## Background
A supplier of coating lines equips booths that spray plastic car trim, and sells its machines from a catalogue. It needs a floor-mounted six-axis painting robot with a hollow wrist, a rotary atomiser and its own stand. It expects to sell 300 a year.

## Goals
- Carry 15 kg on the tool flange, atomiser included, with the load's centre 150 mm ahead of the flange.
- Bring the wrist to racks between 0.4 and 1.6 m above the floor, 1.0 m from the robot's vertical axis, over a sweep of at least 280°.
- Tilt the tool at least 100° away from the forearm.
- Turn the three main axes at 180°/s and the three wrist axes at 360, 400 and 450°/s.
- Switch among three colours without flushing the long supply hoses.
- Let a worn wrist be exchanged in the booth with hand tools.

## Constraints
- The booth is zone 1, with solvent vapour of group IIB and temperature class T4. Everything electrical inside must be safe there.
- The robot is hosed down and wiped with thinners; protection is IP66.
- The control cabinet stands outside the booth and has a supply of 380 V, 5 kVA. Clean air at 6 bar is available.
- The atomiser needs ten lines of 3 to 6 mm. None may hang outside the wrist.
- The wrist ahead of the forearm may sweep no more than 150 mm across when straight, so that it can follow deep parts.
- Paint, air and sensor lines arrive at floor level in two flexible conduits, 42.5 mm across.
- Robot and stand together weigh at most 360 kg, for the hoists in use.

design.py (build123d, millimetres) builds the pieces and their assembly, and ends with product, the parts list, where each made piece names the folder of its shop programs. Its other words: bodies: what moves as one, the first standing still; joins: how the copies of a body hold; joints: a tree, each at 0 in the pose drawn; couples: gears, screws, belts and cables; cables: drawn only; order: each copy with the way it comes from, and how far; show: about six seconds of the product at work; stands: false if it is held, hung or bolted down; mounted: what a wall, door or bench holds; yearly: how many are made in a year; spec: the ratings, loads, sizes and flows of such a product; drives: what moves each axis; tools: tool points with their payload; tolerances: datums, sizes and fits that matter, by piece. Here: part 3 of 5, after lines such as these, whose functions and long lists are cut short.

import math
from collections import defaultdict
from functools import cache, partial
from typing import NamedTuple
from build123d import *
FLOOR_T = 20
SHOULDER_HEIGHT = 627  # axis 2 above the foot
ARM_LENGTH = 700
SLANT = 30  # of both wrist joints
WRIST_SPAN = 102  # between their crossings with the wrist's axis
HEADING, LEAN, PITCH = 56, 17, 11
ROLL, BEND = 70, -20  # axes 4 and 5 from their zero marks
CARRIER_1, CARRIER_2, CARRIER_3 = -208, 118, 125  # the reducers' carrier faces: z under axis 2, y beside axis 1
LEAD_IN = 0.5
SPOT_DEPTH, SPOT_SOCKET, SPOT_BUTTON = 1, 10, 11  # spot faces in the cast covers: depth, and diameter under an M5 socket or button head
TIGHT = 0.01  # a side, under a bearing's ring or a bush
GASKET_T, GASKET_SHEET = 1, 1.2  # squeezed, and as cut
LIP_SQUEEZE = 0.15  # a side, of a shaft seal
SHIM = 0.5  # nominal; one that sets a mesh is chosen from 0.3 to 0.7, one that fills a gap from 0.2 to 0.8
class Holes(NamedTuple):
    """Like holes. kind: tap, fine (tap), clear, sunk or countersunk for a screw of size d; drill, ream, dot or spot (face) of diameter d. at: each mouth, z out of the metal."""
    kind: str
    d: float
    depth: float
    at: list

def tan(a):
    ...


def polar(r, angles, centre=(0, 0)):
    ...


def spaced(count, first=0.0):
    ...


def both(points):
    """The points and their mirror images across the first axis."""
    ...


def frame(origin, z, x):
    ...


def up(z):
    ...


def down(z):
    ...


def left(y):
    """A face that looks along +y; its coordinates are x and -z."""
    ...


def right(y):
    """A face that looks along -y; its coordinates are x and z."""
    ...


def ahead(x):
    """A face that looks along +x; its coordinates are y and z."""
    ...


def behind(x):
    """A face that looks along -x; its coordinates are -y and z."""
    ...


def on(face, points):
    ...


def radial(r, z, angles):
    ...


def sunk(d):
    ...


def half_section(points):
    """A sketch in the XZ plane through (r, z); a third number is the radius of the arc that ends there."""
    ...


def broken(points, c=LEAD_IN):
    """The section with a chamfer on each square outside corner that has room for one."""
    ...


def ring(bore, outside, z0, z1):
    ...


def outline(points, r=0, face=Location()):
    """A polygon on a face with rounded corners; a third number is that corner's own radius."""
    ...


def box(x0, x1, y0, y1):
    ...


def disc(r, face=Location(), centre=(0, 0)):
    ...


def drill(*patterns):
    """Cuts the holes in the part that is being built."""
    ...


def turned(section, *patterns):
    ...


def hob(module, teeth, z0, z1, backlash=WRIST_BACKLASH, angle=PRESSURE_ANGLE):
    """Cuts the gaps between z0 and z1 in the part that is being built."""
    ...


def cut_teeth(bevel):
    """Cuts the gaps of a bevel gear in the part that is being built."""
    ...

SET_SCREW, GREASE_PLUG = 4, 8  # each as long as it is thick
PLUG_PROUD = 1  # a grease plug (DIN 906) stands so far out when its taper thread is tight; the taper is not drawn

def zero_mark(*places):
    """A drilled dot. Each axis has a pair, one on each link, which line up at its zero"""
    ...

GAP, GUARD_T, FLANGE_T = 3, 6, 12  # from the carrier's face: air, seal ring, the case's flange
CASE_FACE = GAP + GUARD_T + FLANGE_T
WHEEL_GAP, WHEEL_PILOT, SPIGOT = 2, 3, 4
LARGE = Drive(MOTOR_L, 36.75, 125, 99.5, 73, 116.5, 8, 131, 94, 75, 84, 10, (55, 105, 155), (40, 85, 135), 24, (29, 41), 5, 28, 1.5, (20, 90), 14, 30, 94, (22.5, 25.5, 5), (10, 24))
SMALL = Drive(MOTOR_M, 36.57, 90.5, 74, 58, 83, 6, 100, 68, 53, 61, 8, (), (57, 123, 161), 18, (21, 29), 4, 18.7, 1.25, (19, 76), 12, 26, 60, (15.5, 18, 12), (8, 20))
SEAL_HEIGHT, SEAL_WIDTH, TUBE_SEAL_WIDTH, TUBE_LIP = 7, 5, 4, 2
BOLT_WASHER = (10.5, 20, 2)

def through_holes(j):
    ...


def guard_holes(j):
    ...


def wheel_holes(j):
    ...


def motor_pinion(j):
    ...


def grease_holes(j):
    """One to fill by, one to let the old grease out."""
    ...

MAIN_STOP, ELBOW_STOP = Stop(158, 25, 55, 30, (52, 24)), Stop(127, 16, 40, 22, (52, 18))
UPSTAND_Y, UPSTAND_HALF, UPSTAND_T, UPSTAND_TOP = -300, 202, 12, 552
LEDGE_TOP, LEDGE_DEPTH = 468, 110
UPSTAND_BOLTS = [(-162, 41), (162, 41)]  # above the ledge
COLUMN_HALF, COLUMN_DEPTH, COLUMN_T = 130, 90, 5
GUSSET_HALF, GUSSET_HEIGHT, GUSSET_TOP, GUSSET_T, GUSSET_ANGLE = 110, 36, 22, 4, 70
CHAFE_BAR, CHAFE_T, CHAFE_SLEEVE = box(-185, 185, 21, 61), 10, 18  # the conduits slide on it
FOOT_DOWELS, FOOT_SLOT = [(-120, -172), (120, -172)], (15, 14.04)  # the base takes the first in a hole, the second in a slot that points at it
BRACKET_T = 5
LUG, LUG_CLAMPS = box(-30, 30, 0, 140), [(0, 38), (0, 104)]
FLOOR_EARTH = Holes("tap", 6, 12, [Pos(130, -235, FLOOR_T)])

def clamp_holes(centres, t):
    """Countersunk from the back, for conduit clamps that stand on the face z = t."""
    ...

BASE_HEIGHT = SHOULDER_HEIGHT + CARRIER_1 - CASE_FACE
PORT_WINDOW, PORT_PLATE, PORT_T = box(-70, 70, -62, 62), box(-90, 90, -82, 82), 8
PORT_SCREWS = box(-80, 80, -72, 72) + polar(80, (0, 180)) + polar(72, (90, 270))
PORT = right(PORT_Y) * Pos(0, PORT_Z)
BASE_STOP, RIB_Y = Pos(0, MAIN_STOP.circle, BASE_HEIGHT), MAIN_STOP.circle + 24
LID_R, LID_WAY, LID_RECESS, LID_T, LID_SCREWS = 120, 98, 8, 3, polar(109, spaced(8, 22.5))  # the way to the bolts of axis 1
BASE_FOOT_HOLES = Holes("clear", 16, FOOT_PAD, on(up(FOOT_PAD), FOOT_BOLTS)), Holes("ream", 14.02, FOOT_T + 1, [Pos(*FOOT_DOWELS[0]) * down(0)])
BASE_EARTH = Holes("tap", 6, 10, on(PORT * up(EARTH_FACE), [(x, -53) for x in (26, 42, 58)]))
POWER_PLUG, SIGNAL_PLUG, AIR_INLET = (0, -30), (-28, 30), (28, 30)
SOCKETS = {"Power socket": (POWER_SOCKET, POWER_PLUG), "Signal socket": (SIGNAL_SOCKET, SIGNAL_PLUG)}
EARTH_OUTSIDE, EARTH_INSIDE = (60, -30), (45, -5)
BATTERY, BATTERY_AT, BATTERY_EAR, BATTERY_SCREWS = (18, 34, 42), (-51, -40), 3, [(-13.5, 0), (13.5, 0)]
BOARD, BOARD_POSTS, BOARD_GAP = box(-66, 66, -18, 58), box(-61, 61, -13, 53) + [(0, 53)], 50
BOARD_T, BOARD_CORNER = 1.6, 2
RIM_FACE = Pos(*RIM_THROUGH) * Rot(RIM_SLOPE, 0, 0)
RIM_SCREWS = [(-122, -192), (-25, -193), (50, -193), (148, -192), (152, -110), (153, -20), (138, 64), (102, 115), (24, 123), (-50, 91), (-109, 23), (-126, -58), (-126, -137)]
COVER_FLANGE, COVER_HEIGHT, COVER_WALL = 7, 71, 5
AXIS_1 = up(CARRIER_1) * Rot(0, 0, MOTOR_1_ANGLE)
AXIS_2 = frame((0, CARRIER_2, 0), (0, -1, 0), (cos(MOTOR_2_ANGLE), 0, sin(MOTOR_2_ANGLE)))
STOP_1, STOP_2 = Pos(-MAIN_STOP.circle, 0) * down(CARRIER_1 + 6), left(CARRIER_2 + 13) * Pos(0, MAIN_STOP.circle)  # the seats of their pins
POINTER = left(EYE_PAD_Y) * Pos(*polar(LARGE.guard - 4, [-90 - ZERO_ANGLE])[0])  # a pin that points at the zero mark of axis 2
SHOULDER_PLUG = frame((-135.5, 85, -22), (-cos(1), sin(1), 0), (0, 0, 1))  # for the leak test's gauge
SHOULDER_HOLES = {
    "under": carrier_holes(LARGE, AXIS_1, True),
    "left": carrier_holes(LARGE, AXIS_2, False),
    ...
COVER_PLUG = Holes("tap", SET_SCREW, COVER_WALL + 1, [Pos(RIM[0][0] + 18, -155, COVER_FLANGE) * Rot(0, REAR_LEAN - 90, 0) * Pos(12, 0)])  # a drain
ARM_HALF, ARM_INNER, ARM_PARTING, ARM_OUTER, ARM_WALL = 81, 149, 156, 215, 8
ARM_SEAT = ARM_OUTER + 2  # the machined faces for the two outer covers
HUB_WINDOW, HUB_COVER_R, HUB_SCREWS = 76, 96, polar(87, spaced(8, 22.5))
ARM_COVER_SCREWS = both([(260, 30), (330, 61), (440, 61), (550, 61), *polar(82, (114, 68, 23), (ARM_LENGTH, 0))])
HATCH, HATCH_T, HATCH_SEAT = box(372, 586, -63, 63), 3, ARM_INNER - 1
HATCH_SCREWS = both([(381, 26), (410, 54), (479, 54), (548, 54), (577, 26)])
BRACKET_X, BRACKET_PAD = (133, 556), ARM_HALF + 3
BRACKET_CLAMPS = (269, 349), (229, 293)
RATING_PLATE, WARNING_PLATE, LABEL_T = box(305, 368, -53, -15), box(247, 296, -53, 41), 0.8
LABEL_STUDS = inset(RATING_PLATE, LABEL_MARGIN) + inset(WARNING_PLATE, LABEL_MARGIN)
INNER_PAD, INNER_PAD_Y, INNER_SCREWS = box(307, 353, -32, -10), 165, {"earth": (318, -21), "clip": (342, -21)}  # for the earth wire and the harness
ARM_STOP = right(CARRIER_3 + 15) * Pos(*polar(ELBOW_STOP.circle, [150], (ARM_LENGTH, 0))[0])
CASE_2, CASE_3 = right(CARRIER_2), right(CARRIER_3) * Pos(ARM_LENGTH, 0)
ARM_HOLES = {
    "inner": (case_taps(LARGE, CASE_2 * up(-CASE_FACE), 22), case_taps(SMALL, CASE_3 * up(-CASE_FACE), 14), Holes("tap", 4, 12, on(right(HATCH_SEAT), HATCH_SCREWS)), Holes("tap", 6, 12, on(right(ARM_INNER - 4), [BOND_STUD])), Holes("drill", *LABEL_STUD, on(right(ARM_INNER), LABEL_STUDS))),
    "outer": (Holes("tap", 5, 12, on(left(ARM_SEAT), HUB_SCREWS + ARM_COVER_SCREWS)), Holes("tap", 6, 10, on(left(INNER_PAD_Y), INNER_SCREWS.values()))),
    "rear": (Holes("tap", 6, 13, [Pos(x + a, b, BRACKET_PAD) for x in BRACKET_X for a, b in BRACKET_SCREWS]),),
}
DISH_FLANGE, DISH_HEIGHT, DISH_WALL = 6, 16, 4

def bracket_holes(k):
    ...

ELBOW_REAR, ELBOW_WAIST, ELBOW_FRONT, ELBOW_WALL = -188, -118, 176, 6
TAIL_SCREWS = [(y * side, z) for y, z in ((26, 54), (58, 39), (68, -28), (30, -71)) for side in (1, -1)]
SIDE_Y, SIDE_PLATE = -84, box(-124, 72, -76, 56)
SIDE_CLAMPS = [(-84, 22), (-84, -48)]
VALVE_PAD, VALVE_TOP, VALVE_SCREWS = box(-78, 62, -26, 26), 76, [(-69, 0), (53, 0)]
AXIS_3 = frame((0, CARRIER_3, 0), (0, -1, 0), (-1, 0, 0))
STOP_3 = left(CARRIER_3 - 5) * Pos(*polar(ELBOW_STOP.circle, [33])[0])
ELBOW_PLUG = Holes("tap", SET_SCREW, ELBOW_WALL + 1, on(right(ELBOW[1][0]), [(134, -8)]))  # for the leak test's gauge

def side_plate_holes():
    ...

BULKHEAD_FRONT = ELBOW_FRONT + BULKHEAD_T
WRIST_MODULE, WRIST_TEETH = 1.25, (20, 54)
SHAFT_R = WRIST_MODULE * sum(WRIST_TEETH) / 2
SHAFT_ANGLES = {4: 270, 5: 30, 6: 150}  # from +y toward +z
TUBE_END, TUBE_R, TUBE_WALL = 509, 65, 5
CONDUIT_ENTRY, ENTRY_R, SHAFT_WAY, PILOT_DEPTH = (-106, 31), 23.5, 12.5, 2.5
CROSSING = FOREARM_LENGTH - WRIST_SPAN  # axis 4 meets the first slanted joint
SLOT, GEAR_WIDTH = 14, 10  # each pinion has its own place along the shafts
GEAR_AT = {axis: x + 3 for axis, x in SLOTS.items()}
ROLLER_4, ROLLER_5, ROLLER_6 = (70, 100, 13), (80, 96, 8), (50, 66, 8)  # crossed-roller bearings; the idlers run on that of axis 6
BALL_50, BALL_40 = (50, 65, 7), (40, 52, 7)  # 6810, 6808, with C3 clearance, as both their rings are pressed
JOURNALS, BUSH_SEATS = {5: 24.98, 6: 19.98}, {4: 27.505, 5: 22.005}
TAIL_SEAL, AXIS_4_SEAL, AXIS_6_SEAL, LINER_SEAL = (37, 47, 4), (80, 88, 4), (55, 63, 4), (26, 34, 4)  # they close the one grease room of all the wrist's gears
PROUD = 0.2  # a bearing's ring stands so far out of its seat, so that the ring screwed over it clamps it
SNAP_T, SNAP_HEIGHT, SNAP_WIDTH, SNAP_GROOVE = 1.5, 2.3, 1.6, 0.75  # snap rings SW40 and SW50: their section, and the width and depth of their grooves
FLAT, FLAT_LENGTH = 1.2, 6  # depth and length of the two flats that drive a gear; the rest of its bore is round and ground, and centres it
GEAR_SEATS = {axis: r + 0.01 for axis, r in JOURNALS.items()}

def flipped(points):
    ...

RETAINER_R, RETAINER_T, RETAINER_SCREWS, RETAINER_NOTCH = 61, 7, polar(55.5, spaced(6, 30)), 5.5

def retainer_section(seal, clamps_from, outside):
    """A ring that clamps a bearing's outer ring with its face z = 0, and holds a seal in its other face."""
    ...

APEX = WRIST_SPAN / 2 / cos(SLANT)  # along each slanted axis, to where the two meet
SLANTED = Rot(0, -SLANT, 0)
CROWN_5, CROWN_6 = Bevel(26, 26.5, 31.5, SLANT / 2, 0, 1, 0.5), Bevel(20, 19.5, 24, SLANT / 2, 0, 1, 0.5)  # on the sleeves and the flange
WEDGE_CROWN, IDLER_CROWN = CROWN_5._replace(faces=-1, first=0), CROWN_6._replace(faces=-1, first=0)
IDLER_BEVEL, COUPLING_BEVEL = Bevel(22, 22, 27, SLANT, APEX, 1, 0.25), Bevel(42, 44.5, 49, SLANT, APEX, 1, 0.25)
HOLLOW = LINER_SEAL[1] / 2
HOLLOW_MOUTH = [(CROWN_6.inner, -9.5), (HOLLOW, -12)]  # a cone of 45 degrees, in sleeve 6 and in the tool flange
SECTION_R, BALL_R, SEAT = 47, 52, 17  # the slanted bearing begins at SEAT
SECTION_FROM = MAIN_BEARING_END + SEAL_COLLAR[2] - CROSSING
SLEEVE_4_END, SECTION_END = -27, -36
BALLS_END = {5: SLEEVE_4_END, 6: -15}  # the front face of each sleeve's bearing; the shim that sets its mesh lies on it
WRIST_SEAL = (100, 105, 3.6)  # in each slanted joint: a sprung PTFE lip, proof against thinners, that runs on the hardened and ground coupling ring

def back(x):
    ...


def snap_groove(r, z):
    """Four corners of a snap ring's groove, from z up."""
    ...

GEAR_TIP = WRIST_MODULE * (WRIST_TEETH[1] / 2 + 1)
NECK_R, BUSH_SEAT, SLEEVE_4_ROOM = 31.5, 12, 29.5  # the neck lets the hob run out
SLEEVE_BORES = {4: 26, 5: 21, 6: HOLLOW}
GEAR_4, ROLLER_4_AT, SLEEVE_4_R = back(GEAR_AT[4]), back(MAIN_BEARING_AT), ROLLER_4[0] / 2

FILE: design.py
SLEEVE_4 = broken([(BUSH_SEATS[4], GEAR_4), (GEAR_TIP, GEAR_4), (GEAR_TIP, GEAR_4 + GEAR_WIDTH), (NECK_R, GEAR_4 + GEAR_WIDTH), (NECK_R, ROLLER_4_AT - 4), (38, ROLLER_4_AT - 2), (38, ROLLER_4_AT), (SLEEVE_4_R + TIGHT, ROLLER_4_AT), (SLEEVE_4_R + TIGHT, SECTION_FROM - 1), (SLEEVE_4_R, SECTION_FROM), (SLEEVE_4_R, SLEEVE_4_END),
                   (BALL_50[1] / 2 - TIGHT, SLEEVE_4_END), (BALL_50[1] / 2 - TIGHT, SLEEVE_4_END - BALL_50[2]), (SLEEVE_4_ROOM, SLEEVE_4_END - BALL_50[2]), (SLEEVE_4_ROOM, ROLLER_4_AT + 8), (SLEEVE_BORES[4], ROLLER_4_AT + 4), (SLEEVE_BORES[4], GEAR_4 + BUSH_SEAT), (BUSH_SEATS[4], GEAR_4 + BUSH_SEAT)])
SECTION_SCREWS, SECTION_DOWELS = radial(SECTION_R, -68, spaced(6, 30)), radial(SECTION_R, -68, (0, 180))  # the dowels clock the wrist and carry the torque of axis 4
PULL_DOWEL = (6, 18, 4)  # ISO 8735: diameter, length, and the thread by which it is drawn out to take the wrist off
PULL_DOWEL_FITS = {"pin": 0.008, "section": -0.02, "sleeve": 0.02}  # the m6 pin is tight in the first section, and slides in sleeve 4
SLEEVE_4_HOLES = [Holes(kind, d, 6.5, [at * up(SLEEVE_4_R + 0.1 - SECTION_R) for at in places]) for kind, d, places in (("tap", 5, SECTION_SCREWS), ("ream", PULL_DOWEL[0] + PULL_DOWEL_FITS["sleeve"], SECTION_DOWELS))]


def sleeve_outside(axis, shoulder):
    """From the snap ring behind the gear, over journal and bearing seat, to the teeth's inner corner."""
    r, seat, end, crown = JOURNALS[axis], round(JOURNALS[axis]) + TIGHT, BALLS_END[axis], CROWN_5 if axis == 5 else CROWN_6
    return [*snap_groove(r, back(GEAR_AT[axis]) - SNAP_WIDTH), (r, end - 9), (seat, end - 8), (seat, end + SHIM), (shoulder, end + SHIM), (shoulder, end + 1.5), (crown.outer, end + 1.5), crown.tip(crown.outer), crown.tip(crown.inner)]


GEAR_5, GEAR_6, TAIL_END = back(GEAR_AT[5]), back(GEAR_AT[6]), back(TUBE_END + 3)
SLEEVE_5 = broken([(BUSH_SEATS[5], GEAR_5 - 3), (JOURNALS[5], GEAR_5 - 3), *sleeve_outside(5, 27), (CROWN_5.inner, BALLS_END[6]), (BALL_40[1] / 2 - TIGHT, BALLS_END[6]), (BALL_40[1] / 2 - TIGHT, BALLS_END[6] - BALL_40[2]), (24, BALLS_END[6] - BALL_40[2]), (24, -23), (SLEEVE_BORES[5], -23), (SLEEVE_BORES[5], GEAR_5 + BUSH_SEAT), (BUSH_SEATS[5], GEAR_5 + BUSH_SEAT)], 0.3)
SLEEVE_6 = broken([(HOLLOW, TAIL_END), (TAIL_SEAL[0] / 2, TAIL_END), (TAIL_SEAL[0] / 2, GEAR_6 - 3), (JOURNALS[6], GEAR_6 - 3), *sleeve_outside(6, 21.7), *HOLLOW_MOUTH], 0.3)
SLEEVES = {5: (SLEEVE_5, CROWN_5, JOURNALS[5]), 6: (SLEEVE_6, CROWN_6, JOURNALS[6])}


@cache
def make_pull_dowel():
    d, length, thread = PULL_DOWEL
    return turned(broken(ring(0, (d + PULL_DOWEL_FITS["pin"]) / 2, 0, length)), Holes("tap", thread, d, [up(length)]))


def make_sleeve_4():
    with BuildPart() as sleeve:
        revolve(half_section(SLEEVE_4), Axis.Z)
        hob(WRIST_MODULE, WRIST_TEETH[1], GEAR_4, GEAR_4 + GEAR_WIDTH)
        drill(*SLEEVE_4_HOLES)
    return sleeve.part


def make_sleeve(axis):
    section, crown, r = SLEEVES[axis]
    with BuildPart() as sleeve:
        revolve(half_section(section), Axis.Z)
        cut_teeth(crown)
        for side in (1, -1):
            extrude(outline(box(*sorted((side * (r - FLAT), side * (r + 1))), -r, r), face=up(back(GEAR_AT[axis]) + FLAT_LENGTH)), -FLAT_LENGTH - 4, mode=Mode.SUBTRACT)
    return sleeve.part


GEAR_BORE_DEPTH = FLAT_LENGTH + 0.3


def gear_bore(axis):
    r = JOURNALS[axis] + 0.055
    with BuildSketch() as sketch:
        Circle(r)
        Rectangle(2 * (r - FLAT), 3 * r, mode=Mode.INTERSECT)
        fillet(sketch.vertices().filter_by(lambda v: abs(v.X) > r / 2), 3.5)
    return sketch.sketch


def gear_section(axis):
    bore, seat = JOURNALS[axis] - FLAT - 0.5, GEAR_SEATS[axis]
    return broken([(bore, 0), (GEAR_TIP, 0), (GEAR_TIP, GEAR_WIDTH), (seat, GEAR_WIDTH), (seat, FLAT_LENGTH), (bore, FLAT_LENGTH)])


def make_wrist_gear(axis):
    with BuildPart() as gear:
        revolve(half_section(gear_section(axis)), Axis.Z)
        hob(WRIST_MODULE, WRIST_TEETH[1], 0, GEAR_WIDTH)
        extrude(gear_bore(axis), GEAR_BORE_DEPTH, mode=Mode.SUBTRACT)
    return gear.part


# A slanted bearing's outer ring is pressed into its coupling ring. The spigot bears on it through a shim that is chosen 0.03 over the gap, so that the screws' cones draw the stack tight.
RING_FROM, SPIGOT_R, SPIGOT_END = 1, ROLLER_5[1] / 2, SEAT - SHIM
RING_SCREWS, RING_DOWEL = radial(BALL_R, 6.5, spaced(6, 30)), radial(BALL_R, 6.5, [0])  # the dowel times the two joints to each other, and is the zero mark of axis 5
SPIGOT_HOLES = [Holes(kind, d, depth, [SLANTED * at * up(SPIGOT_R - BALL_R) for at in places]) for kind, d, depth, places in (("tap", 4, 9.2, RING_SCREWS), ("ream", 4.02, 15, RING_DOWEL))]
SECTION_BORES = [(45, 10.5), (34, -12)]  # radius and floor, along the slanted axis
BALL_END = 40
BALL = [(SECTION_R, -math.sqrt(BALL_R ** 2 - SECTION_R ** 2)), (BALL_R, 0, -BALL_R), (math.sqrt(BALL_R ** 2 - BALL_END ** 2), BALL_END, -BALL_R), (0, BALL_END)]
SECTION_1 = broken([(SLEEVE_4_R + 0.015, SECTION_FROM), (SECTION_R, SECTION_FROM), *BALL, (0, -3), (SLEEVE_4_R + 0.015, -3)])


def ball_plug(angle):
    return Holes("fine", GREASE_PLUG, 22, [Rot(0, 0, angle) * Rot(0, 105, 0) * up(BALL_R)])


SECTION_1_HOLES = {"screws": Holes("countersunk", 5, SECTION_R - SLEEVE_4_R + 1, SECTION_SCREWS), "dowels": Holes("ream", PULL_DOWEL[0] + PULL_DOWEL_FITS["section"], SECTION_R - SLEEVE_4_R + 1, SECTION_DOWELS), "grease": ball_plug(90), "mark": zero_mark(*radial(SECTION_R, SECTION_FROM + 4, [0]))}
NOSE_SCREWS, NOSE_SEAT = polar(40, spaced(6)), SECTION_END + PROUD
SECTION_3 = broken([(ROLLER_6[1] / 2, NOSE_SEAT), (SECTION_R, NOSE_SEAT), *BALL, (0, -3), (30, -3), (30, SECTION_END + ROLLER_6[2]), (ROLLER_6[1] / 2, SECTION_END + ROLLER_6[2])])
SECTION_3_HOLES = {"screws": Holes("tap", 4, 8, on(down(NOSE_SEAT), NOSE_SCREWS)), "grease": ball_plug(-90)}


def make_end_section(section, holes):
    """A ball with a spigot on its slanted face."""
    with BuildPart() as part:
        revolve(half_section(section), Axis.Z)
        extrude(disc(70, SLANTED * up(SPIGOT_END)), 50, mode=Mode.SUBTRACT)
        add(SLANTED * revolve(half_section(ring(SPIGOT_R - 0.02, 70, RING_FROM, SEAT + 1)), Axis.Z, mode=Mode.PRIVATE), mode=Mode.SUBTRACT)
        for r, floor in SECTION_BORES:
            extrude(disc(r, SLANTED * up(floor)), 40, mode=Mode.SUBTRACT)
        drill(*SPIGOT_HOLES, *holes.values())
    return part.part


BEARING_END, SKIRT = SEAT + ROLLER_5[2], 18
COUPLING_SEAT, COUPLING_TRACK, SEAL_AT = SPIGOT_R - TIGHT / 2, WRIST_SEAL[0] / 2, SKIRT + LEAD_IN
COUPLING_RING = broken([(COUPLING_SEAT, RING_FROM), (BALL_R, RING_FROM), (BALL_R, SKIRT - 0.5), (COUPLING_TRACK, SKIRT - 0.5), (COUPLING_TRACK, BEARING_END), (COUPLING_BEVEL.outer, BEARING_END + 3),
                        COUPLING_BEVEL.tip(COUPLING_BEVEL.outer), COUPLING_BEVEL.tip(COUPLING_BEVEL.inner), (COUPLING_BEVEL.inner, BEARING_END), (COUPLING_SEAT, BEARING_END)], 0.3)
COUPLING_HOLES = Holes("countersunk", 4, BALL_R - SPIGOT_R + 1, RING_SCREWS), Holes("ream", 3.98, BALL_R - SPIGOT_R + 1, RING_DOWEL)  # only its tight fit in the ring keeps the dowel


@cache
def make_coupling_ring():
    """It holds a slanted joint's bearing; the two rings mesh, so that the joints turn against each other."""
    with BuildPart() as part:
        revolve(half_section(COUPLING_RING), Axis.Z)
        cut_teeth(COUPLING_BEVEL)
        drill(*COUPLING_HOLES)
    return part.part


@cache
def make_wrist_seal():
    """It is tight in its seat, and its open side faces the grease; the spring in it is not drawn"""
    heel, lip, outside, width, t = COUPLING_TRACK + 0.1, COUPLING_TRACK - LIP_SQUEEZE, WRIST_SEAL[1] / 2 + LIP_SQUEEZE, WRIST_SEAL[2], 0.6
    return turned([(heel, 0), (outside, 0), (outside, width), (outside - t, width), (outside - t, 2 * t), (heel + t, 2 * t), (lip + t, width), (lip, width), (heel, 2 * t)])


WEDGE_R, WEDGE_RISE, WEDGE_HALF = 54.5, 10.5, 65
WEDGE_BLANK = [(0, -WEDGE_HALF), (WEDGE_R - 8, -WEDGE_HALF), (WEDGE_R, 14 - WEDGE_HALF), (WEDGE_R, WEDGE_HALF - 14), (WEDGE_R - 8, WEDGE_HALF), (0, WEDGE_HALF)]
WEDGE_ENDS = [turn * Pos(WEDGE_RISE, 0, -WRIST_SPAN / 2) * SLANTED for turn in (Location(), Rot(180, 0, 0))]
HUB_FACE, HUB_SEAT, HUB_SHOULDER = SEAT + SHIM, ROLLER_5[0] / 2 + TIGHT / 2, 42.5
WEDGE_GROOVES = [(WRIST_SEAL[1] / 2, SEAL_AT + WRIST_SEAL[2]), (COUPLING_TRACK + 0.5, 35.5)]  # outside and floor: the seal's seat, and the room for the coupling ring
IDLER_AT = SEAT + 2.5  # its bearing
IDLER_END = IDLER_AT + ROLLER_6[2]
WEDGE_BORES = [(ROLLER_6[1] / 2 - TIGHT, IDLER_END), (30, APEX), (20, APEX + 8)]  # the seat of that bearing, the idler's room, and the liner's way round the corner
CROWN_CIRCLE = 36.5
CROWN_SCREWS, CROWN_DOWELS = polar(CROWN_CIRCLE, [a for a in spaced(12) if a % 120]), polar(CROWN_CIRCLE, spaced(3))
WEDGE_HOLES = [[Holes("tap", 3, 8.2, on(end * down(HUB_FACE), CROWN_SCREWS))] for end in WEDGE_ENDS]
WEDGE_HOLES[0].append(Holes("ream", 4, 8.3, on(WEDGE_ENDS[0] * down(HUB_FACE), CROWN_DOWELS)))
WEDGE_MARK = zero_mark(*radial(WEDGE_R, 0, [0]))


def make_wedge():
    """The wrist's middle section: a barrel about z with a slanted joint at each end."""
    (wide, step), (narrow, floor) = WEDGE_GROOVES
    (seat, depth), (room, corner), (way, far) = WEDGE_BORES
    cut = [(0, -60), (90, -60), (90, SKIRT), (wide + LEAD_IN, SKIRT), (wide, SEAL_AT), (wide, step), (narrow, step), (narrow, floor), (HUB_SHOULDER, floor), (HUB_SHOULDER, BEARING_END + SHIM), (HUB_SEAT, BEARING_END + SHIM), (HUB_SEAT, HUB_FACE), (seat, HUB_FACE), (seat, depth), (room, depth), (room, corner), (way, corner), (way, far), (0, far)]
    with BuildPart() as wedge:
        revolve(half_section(WEDGE_BLANK), Axis.Z)
        for end in WEDGE_ENDS:
            add(end * revolve(half_section(cut), Axis.Z, mode=Mode.PRIVATE), mode=Mode.SUBTRACT)
        drill(*WEDGE_HOLES[0], *WEDGE_HOLES[1], WEDGE_MARK)
    return wedge.part


# Both rings clamp a slanted bearing's inner ring, and stay clear of the hub's face with the thinnest shim behind it; three dowels carry the torque of axis 5.
# Their pilot centres them in the idler's seat, and keeps its bearing through a shim of its own, which is chosen up to 0.02 under the gap once the coupling rings' mesh is set.
CLAMP_FACE, RING_PILOT, RING_BORE = 12.5, WEDGE_BORES[0][0] - 0.025, 30
CLAMP_RING = [(RING_BORE, IDLER_AT - SHIM), (RING_PILOT, IDLER_AT - SHIM), (RING_PILOT, SEAT), (HUB_SHOULDER, SEAT), (HUB_SHOULDER, CLAMP_FACE)]
CROWN_RING = broken([*CLAMP_RING, (WEDGE_CROWN.outer, CLAMP_FACE), WEDGE_CROWN.tip(WEDGE_CROWN.outer), WEDGE_CROWN.tip(WEDGE_CROWN.inner), (WEDGE_CROWN.inner, SEAT - 1), (RING_BORE, SEAT - 1)], 0.3)
PLAIN_RING = broken([*CLAMP_RING, (RING_BORE, CLAMP_FACE)], 0.3)
CROWN_HOLES = Holes("countersunk", 3, SEAT - CLAMP_FACE, on(down(CLAMP_FACE), CROWN_SCREWS)), Holes("ream", 4.01, SEAT - CLAMP_FACE, on(down(CLAMP_FACE), CROWN_DOWELS))


def make_crown_ring():
    with BuildPart() as part:
        revolve(half_section(CROWN_RING), Axis.Z)
        cut_teeth(WEDGE_CROWN)
        drill(*CROWN_HOLES)
    return part.part


def make_clamp_ring():
    return turned(PLAIN_RING, CROWN_HOLES[0])


ROLLER_6_SEAT = ROLLER_6[0] / 2 + TIGHT / 2
# An idler's bearing lies between two shims: one sets the mesh, the other fills what is left up to the snap ring.
IDLER_SNAP = IDLER_AT - SHIM - SNAP_T
IDLER_TOE = IDLER_BEVEL.tip(IDLER_BEVEL.inner + 0.8)
IDLER_MOUTH = IDLER_TOE[1] - (IDLER_TOE[0] - IDLER_CROWN.inner) / tan(SLANT)  # from here its bore opens out, square to the teeth
IDLER = broken([IDLER_CROWN.tip(IDLER_CROWN.inner), IDLER_CROWN.tip(IDLER_CROWN.outer), (IDLER_CROWN.outer, 11), (ROLLER_6_SEAT, 12), *snap_groove(ROLLER_6_SEAT, IDLER_SNAP), (ROLLER_6_SEAT, IDLER_END + SHIM), (IDLER_BEVEL.outer, IDLER_END + SHIM), IDLER_BEVEL.tip(IDLER_BEVEL.outer), IDLER_TOE, (IDLER_CROWN.inner, IDLER_MOUTH)], 0.3)


@cache
def make_idler():
    with BuildPart() as idler:
        revolve(half_section(IDLER), Axis.Z)
        cut_teeth(IDLER_CROWN)
        cut_teeth(IDLER_BEVEL)
    return idler.part


# The liner is the inner wall of the gears' grease room, and the guard of the hoses: a corrugated tube with a smooth cuff in a lip seal at each end
# Its front cuff is flanged, and held under the tool adapter; the rear one can slide. Four guides, which turn as it does, keep it off the teeth and on the axes.
# Those cross at the same angles however the wrist stands, so its bends and its length stay the same.
LINER_R, LINER_WALL, LINER_FLANGE_R, LINER_CUFF, LINER_SPARE = LINER_SEAL[0] / 2, 1, 22.5, 20, 20
LINER_BEND = APEX / (tan(SLANT / 2) + tan(SLANT))  # the radius of its three bends, about 70
LINER_SQUEEZE = 2 * LIP_SQUEEZE  # a cuff is less round than a ground shaft
LINER_WAY, NOSE_R, GUIDE_TIGHT = LINER_R + 2.5, 18.2, 0.04
GUIDE_NOSE = [(LINER_WAY, 6.7), (LINER_WAY + 0.7, 5.3), (NOSE_R, 5.3)]  # from where the axes cross; two of them face each other inside each pair of crown gears
IDLER_GUIDE_R, END_GUIDE_R, END_GUIDE_FROM = IDLER_CROWN.inner + GUIDE_TIGHT, HOLLOW + GUIDE_TIGHT, -30
GUIDE_BELL = [(21.4, 46.1), (20.1, 46.1), (LINER_WAY, 29, -35)]  # it lies over the ends of the idlers' meshing teeth
IDLER_GUIDE = [*GUIDE_NOSE, (NOSE_R, 8.5), (IDLER_GUIDE_R, 11), *((IDLER_CROWN.inner + by, IDLER_MOUTH + by / tan(SLANT)) for by in (GUIDE_TIGHT, 0.8)), *GUIDE_BELL]
END_GUIDE = [*flipped(GUIDE_NOSE), *((r, HOLLOW_MOUTH[1][1] + r - HOLLOW) for r in (NOSE_R, END_GUIDE_R)), (END_GUIDE_R, END_GUIDE_FROM + 1), (HOLLOW - 0.3, END_GUIDE_FROM), (LINER_WAY + 0.5, END_GUIDE_FROM), (LINER_WAY, END_GUIDE_FROM + 1.5)]


@cache
def make_idler_guide():
    return turned(IDLER_GUIDE)


@cache
def make_end_guide():
    return turned(END_GUIDE)


def make_liner_cuff():
    """z = 0 on the tool flange's face, +z into the wrist."""
    bore = LINER_R - LINER_WALL
    return turned([(bore, 2), (bore + 2, 0, -2), (LINER_FLANGE_R, 0), (LINER_FLANGE_R, LINER_WALL), (bore + 2, LINER_WALL), (LINER_R, 2, 1), (LINER_R, LINER_CUFF), (bore, LINER_CUFF)])


FLANGE_R, FLANGE_BACK, FLANGE_FACE, FLANGE_TRACK = 34, SECTION_END - RETAINER_T - 1, SECTION_END - 19, AXIS_6_SEAL[0] / 2
FLANGE_SCREWS, FLANGE_DOWEL = polar(27, spaced(6, 30)), [(27, 0)]
RING_NUT_AT, RING_THREAD, RING_NUT_R, RING_NUT_T, RING_NUT_FLATS = SECTION_END + ROLLER_6[2], (50, 1), 29, 8, 55
FLANGE_THREAD = RING_NUT_AT + 1.7, RING_NUT_AT + RING_NUT_T + 0.5  # from its relief to its start
TOOL_FLANGE = broken([(HOLLOW, FLANGE_FACE + LINER_WALL), (LINER_FLANGE_R + 0.5, FLANGE_FACE + LINER_WALL), (LINER_FLANGE_R + 0.5, FLANGE_FACE), (FLANGE_R, FLANGE_FACE), (FLANGE_R, FLANGE_BACK), (FLANGE_TRACK, FLANGE_BACK), (FLANGE_TRACK, SECTION_END - SHIM), (ROLLER_6_SEAT, SECTION_END - SHIM), (ROLLER_6_SEAT, RING_NUT_AT - 0.3), (24.2, RING_NUT_AT - 0.3), (24.2, FLANGE_THREAD[0]),
                      (RING_THREAD[0] / 2, FLANGE_THREAD[0]), (RING_THREAD[0] / 2, FLANGE_THREAD[1]), (CROWN_6.outer, FLANGE_THREAD[1] + 1), CROWN_6.tip(CROWN_6.outer), CROWN_6.tip(CROWN_6.inner), *HOLLOW_MOUTH], 0.3)
FLANGE_HOLES = Holes("tap", 5, 7.6, on(down(FLANGE_FACE), FLANGE_SCREWS)), Holes("ream", 5, 8, on(down(FLANGE_FACE), FLANGE_DOWEL))
NOSE_RING = retainer_section(AXIS_6_SEAL, 30.5, SECTION_R)
NOSE_HOLES = Holes("countersunk", 4, RETAINER_T, on(up(RETAINER_T), NOSE_SCREWS))
NOSE_MARK = zero_mark(*radial(SECTION_R, RETAINER_T / 2, [-90]))


def make_tool_flange():
    with BuildPart() as flange:
        revolve(half_section(TOOL_FLANGE), Axis.Z)
        cut_teeth(CROWN_6)
        drill(*FLANGE_HOLES)
    return flange.part


def ring_nut_section(bore):
    mouth = RING_THREAD[0] / 2 + 0.3
    return broken([(bore, mouth - bore), (mouth, 0), (RING_NUT_FLATS / 2, 0), (RING_NUT_FLATS / 2, 0.8), (RING_NUT_R, 0.8), (RING_NUT_R, RING_NUT_T), (mouth, RING_NUT_T), (bore, RING_NUT_T - mouth + bore)], 0.3)

def make_ring_nut():
    """It clamps the inner ring of axis 6 on the tool flange."""
    with BuildPart() as nut:
        revolve(half_section(ring_nut_section(RING_THREAD[0] / 2)), Axis.Z)
        for side in (1, -1):
            extrude(outline(box(*sorted((side * RING_NUT_FLATS / 2, side * 2 * RING_NUT_R)), -RING_NUT_R, RING_NUT_R), face=up(RING_NUT_T)), -RING_NUT_T / 2, mode=Mode.SUBTRACT)
    return nut.part


def make_nose_ring():
    return turned(NOSE_RING, NOSE_HOLES, NOSE_MARK)


# ---------------------------------------------------------------- atomiser: z = 0 on the tool flange, +z outward
ADAPTER_R, ADAPTER_END, NUT_FROM, NUT_END, NUT_THREAD = 44, 54, 36, 72, (78, 2)
BODY_R, COLLAR, BELL_BEND, BELL_ANGLE = 35, (37.5, 8), 222, 60
THREAD_FROM = NUT_FROM + 3
ADAPTER_FLOOR, ADAPTER_BORE, ADAPTER_SKIRT, ATOMISER_FOOT = 39, 33, 10, ADAPTER_END - 6
ADAPTER = broken([(FLANGE_R + 0.03, -ADAPTER_SKIRT), (ADAPTER_R, -ADAPTER_SKIRT), (ADAPTER_R, NUT_FROM - 1), (37.5, NUT_FROM - 1), (37.5, THREAD_FROM), (NUT_THREAD[0] / 2, THREAD_FROM), (NUT_THREAD[0] / 2, ADAPTER_END), (ADAPTER_BORE, ADAPTER_END), (ADAPTER_BORE, ADAPTER_FLOOR), (CROWN_6.inner, ADAPTER_FLOOR), (CROWN_6.inner, 0), (FLANGE_R + 0.03, 0)], 1)
# A dowel in the adapter passes through the port plate into the atomiser, which so goes on one way only
CLOCK_DOWEL, PORT_PLATE_SCREWS, PORTS = [(-27, 0)], both(polar(27, [60])), polar(14, spaced(10))
ADAPTER_HOLES = {
    "front": (Holes("sunk", 5, ADAPTER_FLOOR, on(up(ADAPTER_FLOOR), FLANGE_SCREWS)), Holes("ream", 6, 13, on(up(ADAPTER_FLOOR), CLOCK_DOWEL)), Holes("tap", 4, 10, on(up(ADAPTER_FLOOR), PORT_PLATE_SCREWS))),
    "rear": (Holes("ream", 5.02, 8, on(down(0), FLANGE_DOWEL)),),
}
ADAPTER_MARK = zero_mark(*radial(ADAPTER_R, 4 - ADAPTER_SKIRT, [-90]))
PORT_PLATE_HOLES = Holes("sunk", 4, ATOMISER_FOOT - ADAPTER_FLOOR, on(up(ATOMISER_FOOT), PORT_PLATE_SCREWS))
UNION_NUT = broken([(NUT_THREAD[0] / 2, NUT_FROM), (ADAPTER_R + 0.5, NUT_FROM), (ADAPTER_R + 0.5, NUT_END - 3), (ADAPTER_R - 2, NUT_END), (BODY_R + 0.2, NUT_END), (BODY_R + 0.2, ADAPTER_END + COLLAR[1]), (NUT_THREAD[0] / 2, ADAPTER_END + COLLAR[1])], 1)
BELL = up(BELL_BEND) * Rot(0, BELL_ANGLE, 0)


def make_adapter():
    return turned(ADAPTER, *ADAPTER_HOLES["front"], *ADAPTER_HOLES["rear"], ADAPTER_MARK)


def make_port_plate():
    """The hoses stay in its back; the atomiser seals on its front, with an O-ring at each port that is not drawn"""
    t, face = PORT_PLATE_HOLES.depth, up(ATOMISER_FOOT)
    return turned(broken(ring(0, ADAPTER_BORE - 0.1, ADAPTER_FLOOR, ATOMISER_FOOT)), PORT_PLATE_HOLES, Holes("drill", 6.05, t, on(face, CLOCK_DOWEL)), Holes("drill", 2.5, t, on(face, PORTS)))


def make_union_nut():
    return turned(UNION_NUT)


def make_atomiser():
    top = ADAPTER_END + COLLAR[1]
    with BuildPart() as body:
        revolve(half_section([(0, ATOMISER_FOOT), (ADAPTER_BORE - 0.1, ATOMISER_FOOT), (ADAPTER_BORE - 0.1, ADAPTER_END), (COLLAR[0], ADAPTER_END), (COLLAR[0], top), (BODY_R, top), (BODY_R, 150), (BODY_R - 0.6, 151), (BODY_R, 152), (BODY_R - 0.3, BELL_BEND), (0, BELL_BEND)]), Axis.Z)
        with Locations(BELL):
            Sphere(BODY_R)
        extrude(disc(BODY_R - 2, BELL), 42)
        drill(Holes("drill", 6.03, 11, on(down(ATOMISER_FOOT), CLOCK_DOWEL)))
    return body.part


def make_air_ring():
    return turned([(0, 42), (BODY_R - 1.5, 42), (BODY_R - 1.5, 50), (6.02, 50), (6.02, 46), (0, 46)])


def make_air_shroud():
    return turned([(6.02, 50), (BODY_R - 2, 50), (BODY_R - 2, 66), (27, 82), (25, 82), (12, 70), (12, 60), (9, 60), (9, 55.9), (12, 55.9), (12, 53), (6.02, 53)])


def make_bell_cup():
    return turned([(0, 46.1), (6, 46.1), (6, 53.1), (11.5, 53.1), (11.5, 55.8), (8.5, 55.8), (8.5, 62), (11, 71), (25, 86), (25, 88), (24, 88), (9, 76), (0, 76)])


# ---------------------------------------------------------------- where everything stands
BASE = up(FLOOR_T)
TURRET = up(FLOOR_T + SHOULDER_HEIGHT) * Rot(0, 0, HEADING)
ARM = TURRET * Rot(0, -90 - LEAN, 0)
FORE = ARM * Pos(ARM_LENGTH, 0, 0) * Rot(0, 90 + LEAN - PITCH, 0)
ALONG = FORE * ahead(0)  # z along the forearm
WRIST_1 = ALONG * up(CROSSING) * Rot(0, 0, ROLL - 90)
JOINT_A = WRIST_1 * SLANTED
WEDGE_A = JOINT_A * Rot(0, 0, BEND)
WEDGE = WEDGE_A * WEDGE_ENDS[0].inverse()
WEDGE_B = WEDGE * WEDGE_ENDS[1]
JOINT_B = WEDGE_B * Rot(0, 0, BEND)
WRIST_3 = JOINT_B * SLANTED.inverse()
TOOL = WRIST_3 * down(FLANGE_FACE)
WORLD = Location()
LUG_FACE = frame((-300, 110, FLOOR_T), (-1, 0, 0), (0, -1, 0))
PANEL = BASE * PORT * up(GASKET_T)
PURGE_OUTLET = ALONG * up(BULKHEAD_FRONT - PILOT_DEPTH)
BOARD_FACE = PANEL * up(-BOARD_GAP) * Rot(0, 180, 0)

PLACES, BODIES, JOINS, JOINTS, COUPLES = defaultdict(list), defaultdict(list), [], [], []
SCREW_KINDS = {"Screw": "ISO4762", "Blanking screw": "ISO4762", "Button screw": "ISO7380", "Countersunk screw": "ISO10642", "Bolt": "ISO4017"}


def put(piece, body, *places):
    """Enters copies of a piece on a body, and gives their names."""
    names = [f"{piece}-{len(PLACES[piece]) + k + 1}" for k in range(len(places))]
    PLACES[piece] += places
    BODIES[body] += names
    return names


def point(at, *p):
    return [round(v, 4) for v in (at * Pos(*p)).position] if p else [round(v, 4) for v in at.position]


def way(at, *v):
    return [round(c, 6) for c in (at * Pos(*v)).position - at.position]


def step(names, at=None, *moves):
    """A step of the assembly. The moves lead out from the place, in the frame at; a number is a move along z."""
    moves = [way(at, *(m if isinstance(m, tuple) else (0, 0, m))) for m in moves]
    if len(moves) == 1:
        travel = Vector(*moves[0]).length
        return [{"put": names, "from": [c / travel for c in moves[0]], "travel": round(travel, 1)}]
    return [{"put": names, "path": moves} if moves else {"put": names}]


def group(name, steps, at, *moves):
    return [{"group": name, "steps": steps}, *step(["@" + name], at, *moves)]


def screws(piece, body, places, *moves):
    """Enters the screws, and gives the steps that drive them in."""
    # Every screw has thread locker, or thread sealant where its hole breaks into a closed room; neither is drawn
    names, moves = put(piece, body, *places), moves or (int(piece.rpartition("x")[2]) + 15,)
    if all(Vector(*way(at, 0, 0, 1)).dot(Vector(*way(places[0], 0, 0, 1))) > 0.999 for at in places):
        return step(names, places[0], *moves)
    return [s for name, at in zip(names, places) for s in step([name], at, *moves)]


def seated(at, holes, rise=0):
    """Where the screws' heads bear on holes of a piece that stands at."""
    return [at * h * up(rise - sunk(holes.d) * (holes.kind == "sunk")) for h in holes.at]


def join(kind, *copies):
    JOINS.extend([a[0], b[0], kind] for a, b in zip(copies[::2], copies[1::2]))


def hinge(name, parent, body, at, **more):
    JOINTS.append({"name": name, "type": "hinge", "on": parent, "moves": body, "at": point(at), "axis": way(at, 0, 0, 1), **more})


def couple(follows, drive, ratio, a, b, **more):
    COUPLES.append({"follows": follows, "drive": drive, "ratio": ratio, "between": [a[0], b[0]], **more})


def dowels(piece, body, host, at, points, travel):
    names = put(piece, body, *on(at, points))
    join("press", *(c for name in names for c in ([name], host)))
    return step(names, at, travel)


def set_screw(body, hub_at, hole):
    at = hub_at * hole.at[0] * up(SET_SCREW + 0.5 - hole.depth)
    return step(put("Set screw", body, at), at, 12)


def earth_screw(body, at):
    """Its seat is masked against paint, and its washer's teeth bite into the metal; the wire's ring tongue is not drawn"""
    return step(put("Earth washer", body, at), at, 30) + screws("Screw M6x10", body, [at * up(1.6)])


def stop(s, body, host, at):
    size = "Large" if s is MAIN_STOP else "Small"
    pin, buffer = put(f"{size} stop pin", body, at * up(-s.depth)), put(f"{size} stop buffer", body, at)
    join("press", pin, [host], buffer, pin)
    return step(pin, at, s.length) + step(buffer, at, 30)


def pins(piece, body, host, places, sink, travel):
    """Dowels that are pressed into reamed holes; sink: from a hole's mouth to the pin's far end."""
    return [s for at in places for s in dowels(piece, body, host, at * up(-sink), [(0, 0)], travel)]


def screwed_plug(piece, body, at, rise=-LEAD_IN):
    return step(put(piece, body, at * up(rise)), at, 20)


def sealed(holder, holder_at, seal, body, seal_at, side):
    """The steps for a piece with a lip seal pressed into it from that side."""
    copy, lip = put(holder, body, holder_at), put(seal, body, seal_at)
    join("press", lip, copy)
    return step(copy) + step(lip, seal_at, 20 * side)


def bearing(name, at, outer, inner):
    return put(name + " outer ring", outer, at) + put(name + " inner ring", inner, at)


def cover(piece, seal, body, at, thickness, screw, points):
    """A gasket, the cover on it and its screws. thickness: of the cover under their heads."""
    return step(put(seal, body, at), at, 80) + step(put(piece, body, at * up(GASKET_T)), at, 120) + screws(screw, body, on(at * up(GASKET_T + thickness), points))


def clamps(piece, body, at, centres):
    """Conduit clamps or guides on the face z = BRACKET_T of a plate, screwed from behind."""
    return step(put(piece, body, *on(at * up(BRACKET_T), centres)), at, 40) + screws("Countersunk screw M5x12", body, seated(at, clamp_holes(centres, BRACKET_T)))


def motor(size, m, at, turn, body, axis):
    return put(f"{size} stator", body, at) + put(f"{size} rotor", f"rotor {axis}", at * Rot(0, 0, turn)) + put(f"{size} brake", body, at) + put(f"{size} resolver", body, at)


def mesh(teeth, wheel_teeth, toward, wheel_turn=0):
    """How far a pinion is turned that stands at the angle toward from its wheel."""
    return toward + 180 + 180 / teeth - (wheel_turn - toward) * wheel_teeth / teeth


def stand():
    upstand = right(UPSTAND_Y) * Pos(0, LEDGE_TOP)
    floor, column = put("Floor plate", "stand", WORLD), put("Column", "stand", Pos(0, UPSTAND_Y - COLUMN_DEPTH + 4, FLOOR_T))
    ledge, wall = put("Ledge", "stand", Pos(0, UPSTAND_Y + UPSTAND_T, LEDGE_TOP - UPSTAND_T)), put("Upstand", "stand", upstand * up(-UPSTAND_T))
    gusset, tab = put("Gusset", "stand", Pos(0, UPSTAND_Y, LEDGE_TOP + GUSSET_HEIGHT - GUSSET_T)), put("Conduit lug", "stand", LUG_FACE)
    join("weld", floor, column, column, ledge, ledge, wall, wall, gusset, gusset, ledge, floor, tab)  # MAG fillet welds
    bar = upstand * up(-UPSTAND_T - CHAFE_T)
    steps = step(floor) + step(column, WORLD, 60) + step(tab, WORLD, 60) + step(ledge, WORLD, 60) + step(wall, WORLD, 60) + step(gusset, WORLD, 100)
    steps += step(put("Chafe bar", "stand", bar), bar, -40) + step(put("Spacer sleeve", "stand", *on(bar, UPSTAND_BOLTS)), bar, -40)
    heads = [at * down(0) for at in on(bar, UPSTAND_BOLTS)]
    steps += step(put("Washer M12", "stand", *heads), bar, -40) + screws("Bolt M12x45", "stand", [at * up(2.5) for at in heads])
    steps += step(put("Nut M12", "stand", *on(upstand, UPSTAND_BOLTS)), upstand, 40) + clamps("Conduit clamp", "stand", LUG_FACE, LUG_CLAMPS)
    return steps + earth_screw("stand", FLOOR_EARTH.at[0]) + dowels("Dowel 14x32", "stand", floor, up(FLOOR_T - 18), FOOT_DOWELS, 50)


def base():
    at = PANEL
    face, under = at * up(PORT_T), at * down(0)
    battery, posts = at * Pos(*BATTERY_AT) * down(0), flipped(BOARD_POSTS)
    panel = step(put("Connector plate", "stand", at))
    for name, (s, centre) in SOCKETS.items():
        panel += step(put(name, "stand", face * Pos(*centre)), at, 50) + screws("Screw M4x12", "stand", on(face * Pos(*centre, s.flange), s.screws))
    panel += step(put("Backup battery", "stand", battery), under, 50) + screws("Screw M3x8", "stand", on(battery * up(BATTERY_EAR), BATTERY_SCREWS), 60)
    panel += step(put("Air inlet", "stand", face * Pos(*AIR_INLET)), at, 40) + earth_screw("stand", face * Pos(*EARTH_OUTSIDE)) + earth_screw("stand", at * Pos(*EARTH_INSIDE) * down(0))
    panel += step(put("Board post", "stand", *on(under, posts)), under, 40) + step(put("Measurement board", "stand", BOARD_FACE), under, 40)
    panel += screws("Screw M3x8", "stand", on(under * up(BOARD_GAP + BOARD_T), posts))
    steps = step(put("Base", "stand", BASE)) + [s for hole in BASE_EARTH.at for s in earth_screw("stand", BASE * hole)]
    return steps + step(put("Connector gasket", "stand", BASE * PORT), at, 40) + group("connector panel", panel, at, 90) + screws("Screw M6x16", "stand", on(face, PORT_SCREWS))


def reducer(axis, j, case, carrier, case_body, carrier_body):
    """The reducer in its casting, with the seal ring and the wheel."""
    size, short, long = ("Large", "Screw M8x20", "Screw M8x35") if j is LARGE else ("Small", "Screw M6x16", "Screw M6x30")
    body, gears = f"input {axis}", carrier * up(j.gears)
    parts = [put(f"{size} reducer case", case_body, case), put(f"{size} reducer carrier", carrier_body, carrier), put(f"{size} reducer input", body, carrier)]
    guard, seal = put(f"{size} seal ring", case_body, case), put(f"{size} lip seal", case_body, case * up(-GAP - GUARD_T + 0.5))
    track = carrier * up(j.gears + WHEEL_PILOT - TUBE_SEAL_WIDTH)
    tube_seal = put(f"{size} tube seal", body, track)
    join("press", seal, guard, tube_seal, parts[2])
    hinge(body, carrier_body, body, carrier)
    parts += [put(f"{size} reducer outer seal", case_body, case * up(-j.length)), put(f"{size} reducer inner seal", carrier_body, carrier * up(-j.length))]
    couple(body, f"axis {axis}", round(j.ratio - 1, 2), parts[2], parts[0 if axis == 2 else 1], unit=True)  # the output is the carrier, but on axis 2 the case
    steps = step(sum(parts, []), case, 110) + screws(short, case_body, on(case * up(-GAP - GUARD_T - sunk(j.case_screw)), j.case_screws(0)))
    steps += group(f"seal ring {axis}", step(guard) + step(seal, case, 20), case, 70) + screws(long, case_body, seated(case, guard_holes(j)))
    steps += dowels("Dowel {}x{}".format(*j.dowel), carrier_body, parts[1], carrier * up(-j.dowel[1] / 2), j.dowel_at, 40) + step(tube_seal, track, 20)
    return steps + step(put(f"{size} wheel", body, gears), gears, 40) + screws("Screw M5x16" if j is LARGE else "Screw M4x12", body, seated(gears, wheel_holes(j)))


def gear_stage(axis, j, link, face, body, turn, **out):
    """The steps for gear case, carrier bolts, cable tube and motor. out: each one's way out of the casting, in the link's frame."""
    # Carrier, gear case and motor are bedded on liquid gasket, which is not drawn
    # The carrier's bolts are of class 12.9, and pull 45 kN (M10) or 28 kN (M8) each. On axes 1 and 3 their heads bear on the steel carrier; on axis 2 hardened washers spread the load to 200 MPa on the gear case
    size, m, at = "Large" if j is LARGE else "Small", j.motor, link * face
    seat, spin = at * Pos(j.centres, 0, j.top), mesh(*j.teeth, 0)
    case, tube = put(f"{size} gear case", body, at * up(j.wall)), put(f"{size} cable tube", body, at)
    unit = motor(f"{size} motor", m, seat * Rot(0, 0, turn), spin - turn, body, axis)
    tip = seat * Rot(0, 0, spin) * up(-m.shaft_length)
    key, pinion = put(f"Key {m.key}x{m.key_length}", f"rotor {axis}", tip * up(1)), put(f"{size} pinion", f"rotor {axis}", tip)
    plugged = step(case) + step(put("Grease plug", body, *seated(at * up(j.wall), grease_holes(j), PLUG_PROUD)), at, 20)
    join("press", tube, case)
    hinge(f"rotor {axis}", body, f"rotor {axis}", seat)
    couple(f"rotor {axis}", f"input {axis}", -j.teeth[1] / j.teeth[0], pinion, [f"{size} wheel-{axis if j is LARGE else 1}"])
    if axis == 2:
        bolts = step(put("Washer M10", body, *on(at * up(j.top), j.bolts(False))), at, 260) + screws("Screw M10x70", body, on(at * up(j.top + BOLT_WASHER[2]), j.bolts(False)), 260)
    else:
        bolts = screws("Screw M10x120" if j is LARGE else "Screw M8x90", body, seated(at, through_holes(j)), 480 if j is LARGE else 140)
    drive = group(f"motor {axis}", step(unit) + step(key, tip, (15, 0, 0)) + step(pinion, seat, -30) + set_screw(f"rotor {axis}", tip, motor_pinion(j).set_screw), link, *out["motor"])
    drive += screws("Screw M8x20" if j is LARGE else "Screw M5x16", body, on(seat * up(m.flange), m.screws), 320)
    return {"case": group(f"gear case {axis}", plugged, link, *out["case"]), "bolts": bolts, "tube": step(tube, link, *out["tube"]), "motor": drive}


def shoulder():
    case_1 = BASE * up(BASE_HEIGHT + CASE_FACE)
    hinge("axis 1", "stand", "shoulder", case_1, range=[90 - HEADING - 160, 90 - HEADING + 160])
    steps = base() + reducer(1, LARGE, case_1, TURRET * AXIS_1, "stand", "shoulder") + stop(MAIN_STOP, "stand", "Base-1", BASE * BASE_STOP)
    fitted = step(put("Shoulder", "shoulder", TURRET)) + stop(MAIN_STOP, "shoulder", "Shoulder-1", TURRET * STOP_1) + stop(MAIN_STOP, "shoulder", "Shoulder-1", TURRET * STOP_2)
    fitted += pins("Dowel 5x28", "shoulder", ["Shoulder-1"], [TURRET * POINTER], 13, 30) + screwed_plug("Blanking plug", "shoulder", TURRET * SHOULDER_PLUG)
    fitted += step(put("Lifting eye", "shoulder", *(TURRET * h * Rot(0, 0, a) for h, a in zip(SHOULDER_HOLES["top"][0].at, (-HEADING, 25)))), WORLD, 40)
    one = gear_stage(1, LARGE, TURRET, AXIS_1, "shoulder", 90, case=(50, (-10, -40, 0), 15, (0, -260, 0)), tube=(160, (0, -250, 0)), motor=(30, (0, -14, 0), 320))
    arm = lower_arm()
    two = gear_stage(2, LARGE, TURRET, AXIS_2, "shoulder", 0, case=((0, -5, 0), (32, 0, -7), (0, -80, 0), 25, (0, -200, 0)), tube=((0, -320, 0),), motor=((0, -32, 0), 12, (0, -260, 0)))
    steps += group("shoulder", fitted + one["case"] + two["case"], WORLD, 80) + one["bolts"]
    steps += cover("Base lid", "Base gasket", "stand", BASE * down(LID_RECESS), LID_T, "Button screw M5x12", LID_SCREWS)
    steps = group("base", steps, WORLD, 600) + step(put("Washer M16", "stand", *seated(BASE, BASE_FOOT_HOLES[0])), WORLD, 40) + screws("Screw M16x55", "stand", seated(BASE, BASE_FOOT_HOLES[0], 3))
    return steps + arm + two["bolts"] + one["tube"] + two["tube"] + two["motor"] + one["motor"]


def lower_arm():
    hinge("axis 2", "shoulder", "lower arm", TURRET * left(CARRIER_2 + CASE_FACE), range=[LEAN - 135, LEAN + 135])
    arm, inner = put("Lower arm", "lower arm", ARM), ARM * right(ARM_INNER)
    labels = put("Rating plate", "lower arm", inner), put("Warning plate", "lower arm", inner)
    join("glue", labels[0], arm, labels[1], arm)  # their adhesive backs keep thinners from creeping under them
    steps = step(arm) + reducer(2, LARGE, ARM * CASE_2, TURRET * AXIS_2, "lower arm", "shoulder") + reducer(3, SMALL, ARM * CASE_3, FORE * AXIS_3, "lower arm", "forearm")
    earth, clip = on(ARM * left(INNER_PAD_Y), INNER_SCREWS.values())
    steps += stop(ELBOW_STOP, "lower arm", "Lower arm-1", ARM * ARM_STOP)
    steps += step(sum(labels, []), inner, 30) + dowels("Grooved stud", "lower arm", arm, inner * up(LABEL_T), LABEL_STUDS, 20)
    steps += earth_screw("lower arm", ARM * ARM_HOLES["inner"][3].at[0]) + earth_screw("lower arm", earth)
    steps += step(put("Harness clip", "lower arm", clip), clip, 70) + screws("Screw M6x10", "lower arm", [clip * up(1.6)])
    steps += cover("Hatch", "Hatch gasket", "lower arm", ARM * right(HATCH_SEAT), HATCH_T, "Button screw M4x12", HATCH_SCREWS)
    return group("lower arm", steps, TURRET, (0, 90, 0))


def arm_covers():
    face = ARM * left(ARM_SEAT)
    steps = cover("Shoulder cover", "Shoulder gasket", "shoulder", TURRET * RIM_FACE, COVER_FLANGE - SPOT_DEPTH, "Screw M5x16", RIM_SCREWS)
    steps += screwed_plug("Drain plug", "shoulder", TURRET * RIM_FACE * up(GASKET_T) * COVER_PLUG.at[0])
    steps += cover("Hub cover", "Hub gasket", "lower arm", face, DISH_FLANGE - SPOT_DEPTH, "Button screw M5x16", HUB_SCREWS) + cover("Arm cover", "Arm gasket", "lower arm", face, DISH_FLANGE - SPOT_DEPTH, "Button screw M5x16", ARM_COVER_SCREWS)
    for k, name in enumerate(("Lower bracket", "Upper bracket")):
        at = ARM * Pos(BRACKET_X[k], 0, BRACKET_PAD)
        steps += group(name.lower(), step(put(name, "lower arm", at)) + clamps("Conduit guide", "lower arm", at, [(0, y) for y in BRACKET_CLAMPS[k]]), at, 40)
        steps += screws("Screw M6x16", "lower arm", seated(at, bracket_holes(k)[0]))
    return steps


def elbow():
    bent = LEAN - PITCH  # from square to the lower arm
    hinge("axis 3", "lower arm", "forearm", FORE * right(CARRIER_3 + CASE_FACE), range=[bent - 60, bent + 240])
    fitted = step(put("Elbow housing", "forearm", FORE)) + stop(ELBOW_STOP, "forearm", "Elbow housing-1", FORE * STOP_3) + screwed_plug("Gauge plug", "forearm", FORE * ELBOW_PLUG.at[0])
    housing = group("elbow housing", fitted, FORE, (0, -60, 0))
    three = gear_stage(3, SMALL, FORE, AXIS_3, "forearm", 180, case=((0, -94, 0), -10, (330, 0, 0)), tube=((0, -260, 0),), motor=((0, -24.5, 0), (24, 0, -8), (0, -170, 0)))
    guide = put("Cable guide", "forearm", FORE * AXIS_3 * up(-SMALL.length - SMALL.tube[2]))
    join("snap", guide, ["Small cable tube-1"])
    return housing + three["case"] + three["bolts"] + three["tube"] + step(guide, FORE, (0, 60, 0)) + three["motor"]


def elbow_covers():
    side, top = FORE * right(SIDE_Y), FORE * up(VALVE_TOP)
    at = side * up(GASKET_T)
    steps = cover("Tail cover", "Tail gasket", "forearm", FORE * behind(ELBOW_REAR), DISH_FLANGE - SPOT_DEPTH, "Screw M5x16", TAIL_SCREWS) + step(put("Side gasket", "forearm", side), side, 40)
    fitted = step(put("Side plate", "forearm", at)) + clamps("Conduit clamp", "forearm", at, SIDE_CLAMPS[:1]) + clamps("Conduit end clamp", "forearm", at, SIDE_CLAMPS[1:])
    fitted += screws("Blanking screw M4x5", "forearm", seated(at, side_plate_holes()[2]))
    steps += group("side plate", fitted, at, 60) + screws("Button screw M5x16", "forearm", seated(at, side_plate_holes()[0]))
    return steps + step(put("Valve island", "forearm", top), top, 40) + screws("Screw M5x12", "forearm", on(top * up(6), VALVE_SCREWS))


SLEEVE_TURN = {4: ROLL - 90, 5: ROLL - 90 + BEND, 6: ROLL - 90}


def shaft_line(axis):
    """The frame of one drive shaft, turned so that its pinion meshes; z runs along the forearm."""
    angle = SHAFT_ANGLES[axis]
    return ALONG * Pos(*polar(SHAFT_R, [angle])[0]) * Rot(0, 0, mesh(*WRIST_TEETH, angle, SLEEVE_TURN[axis]))
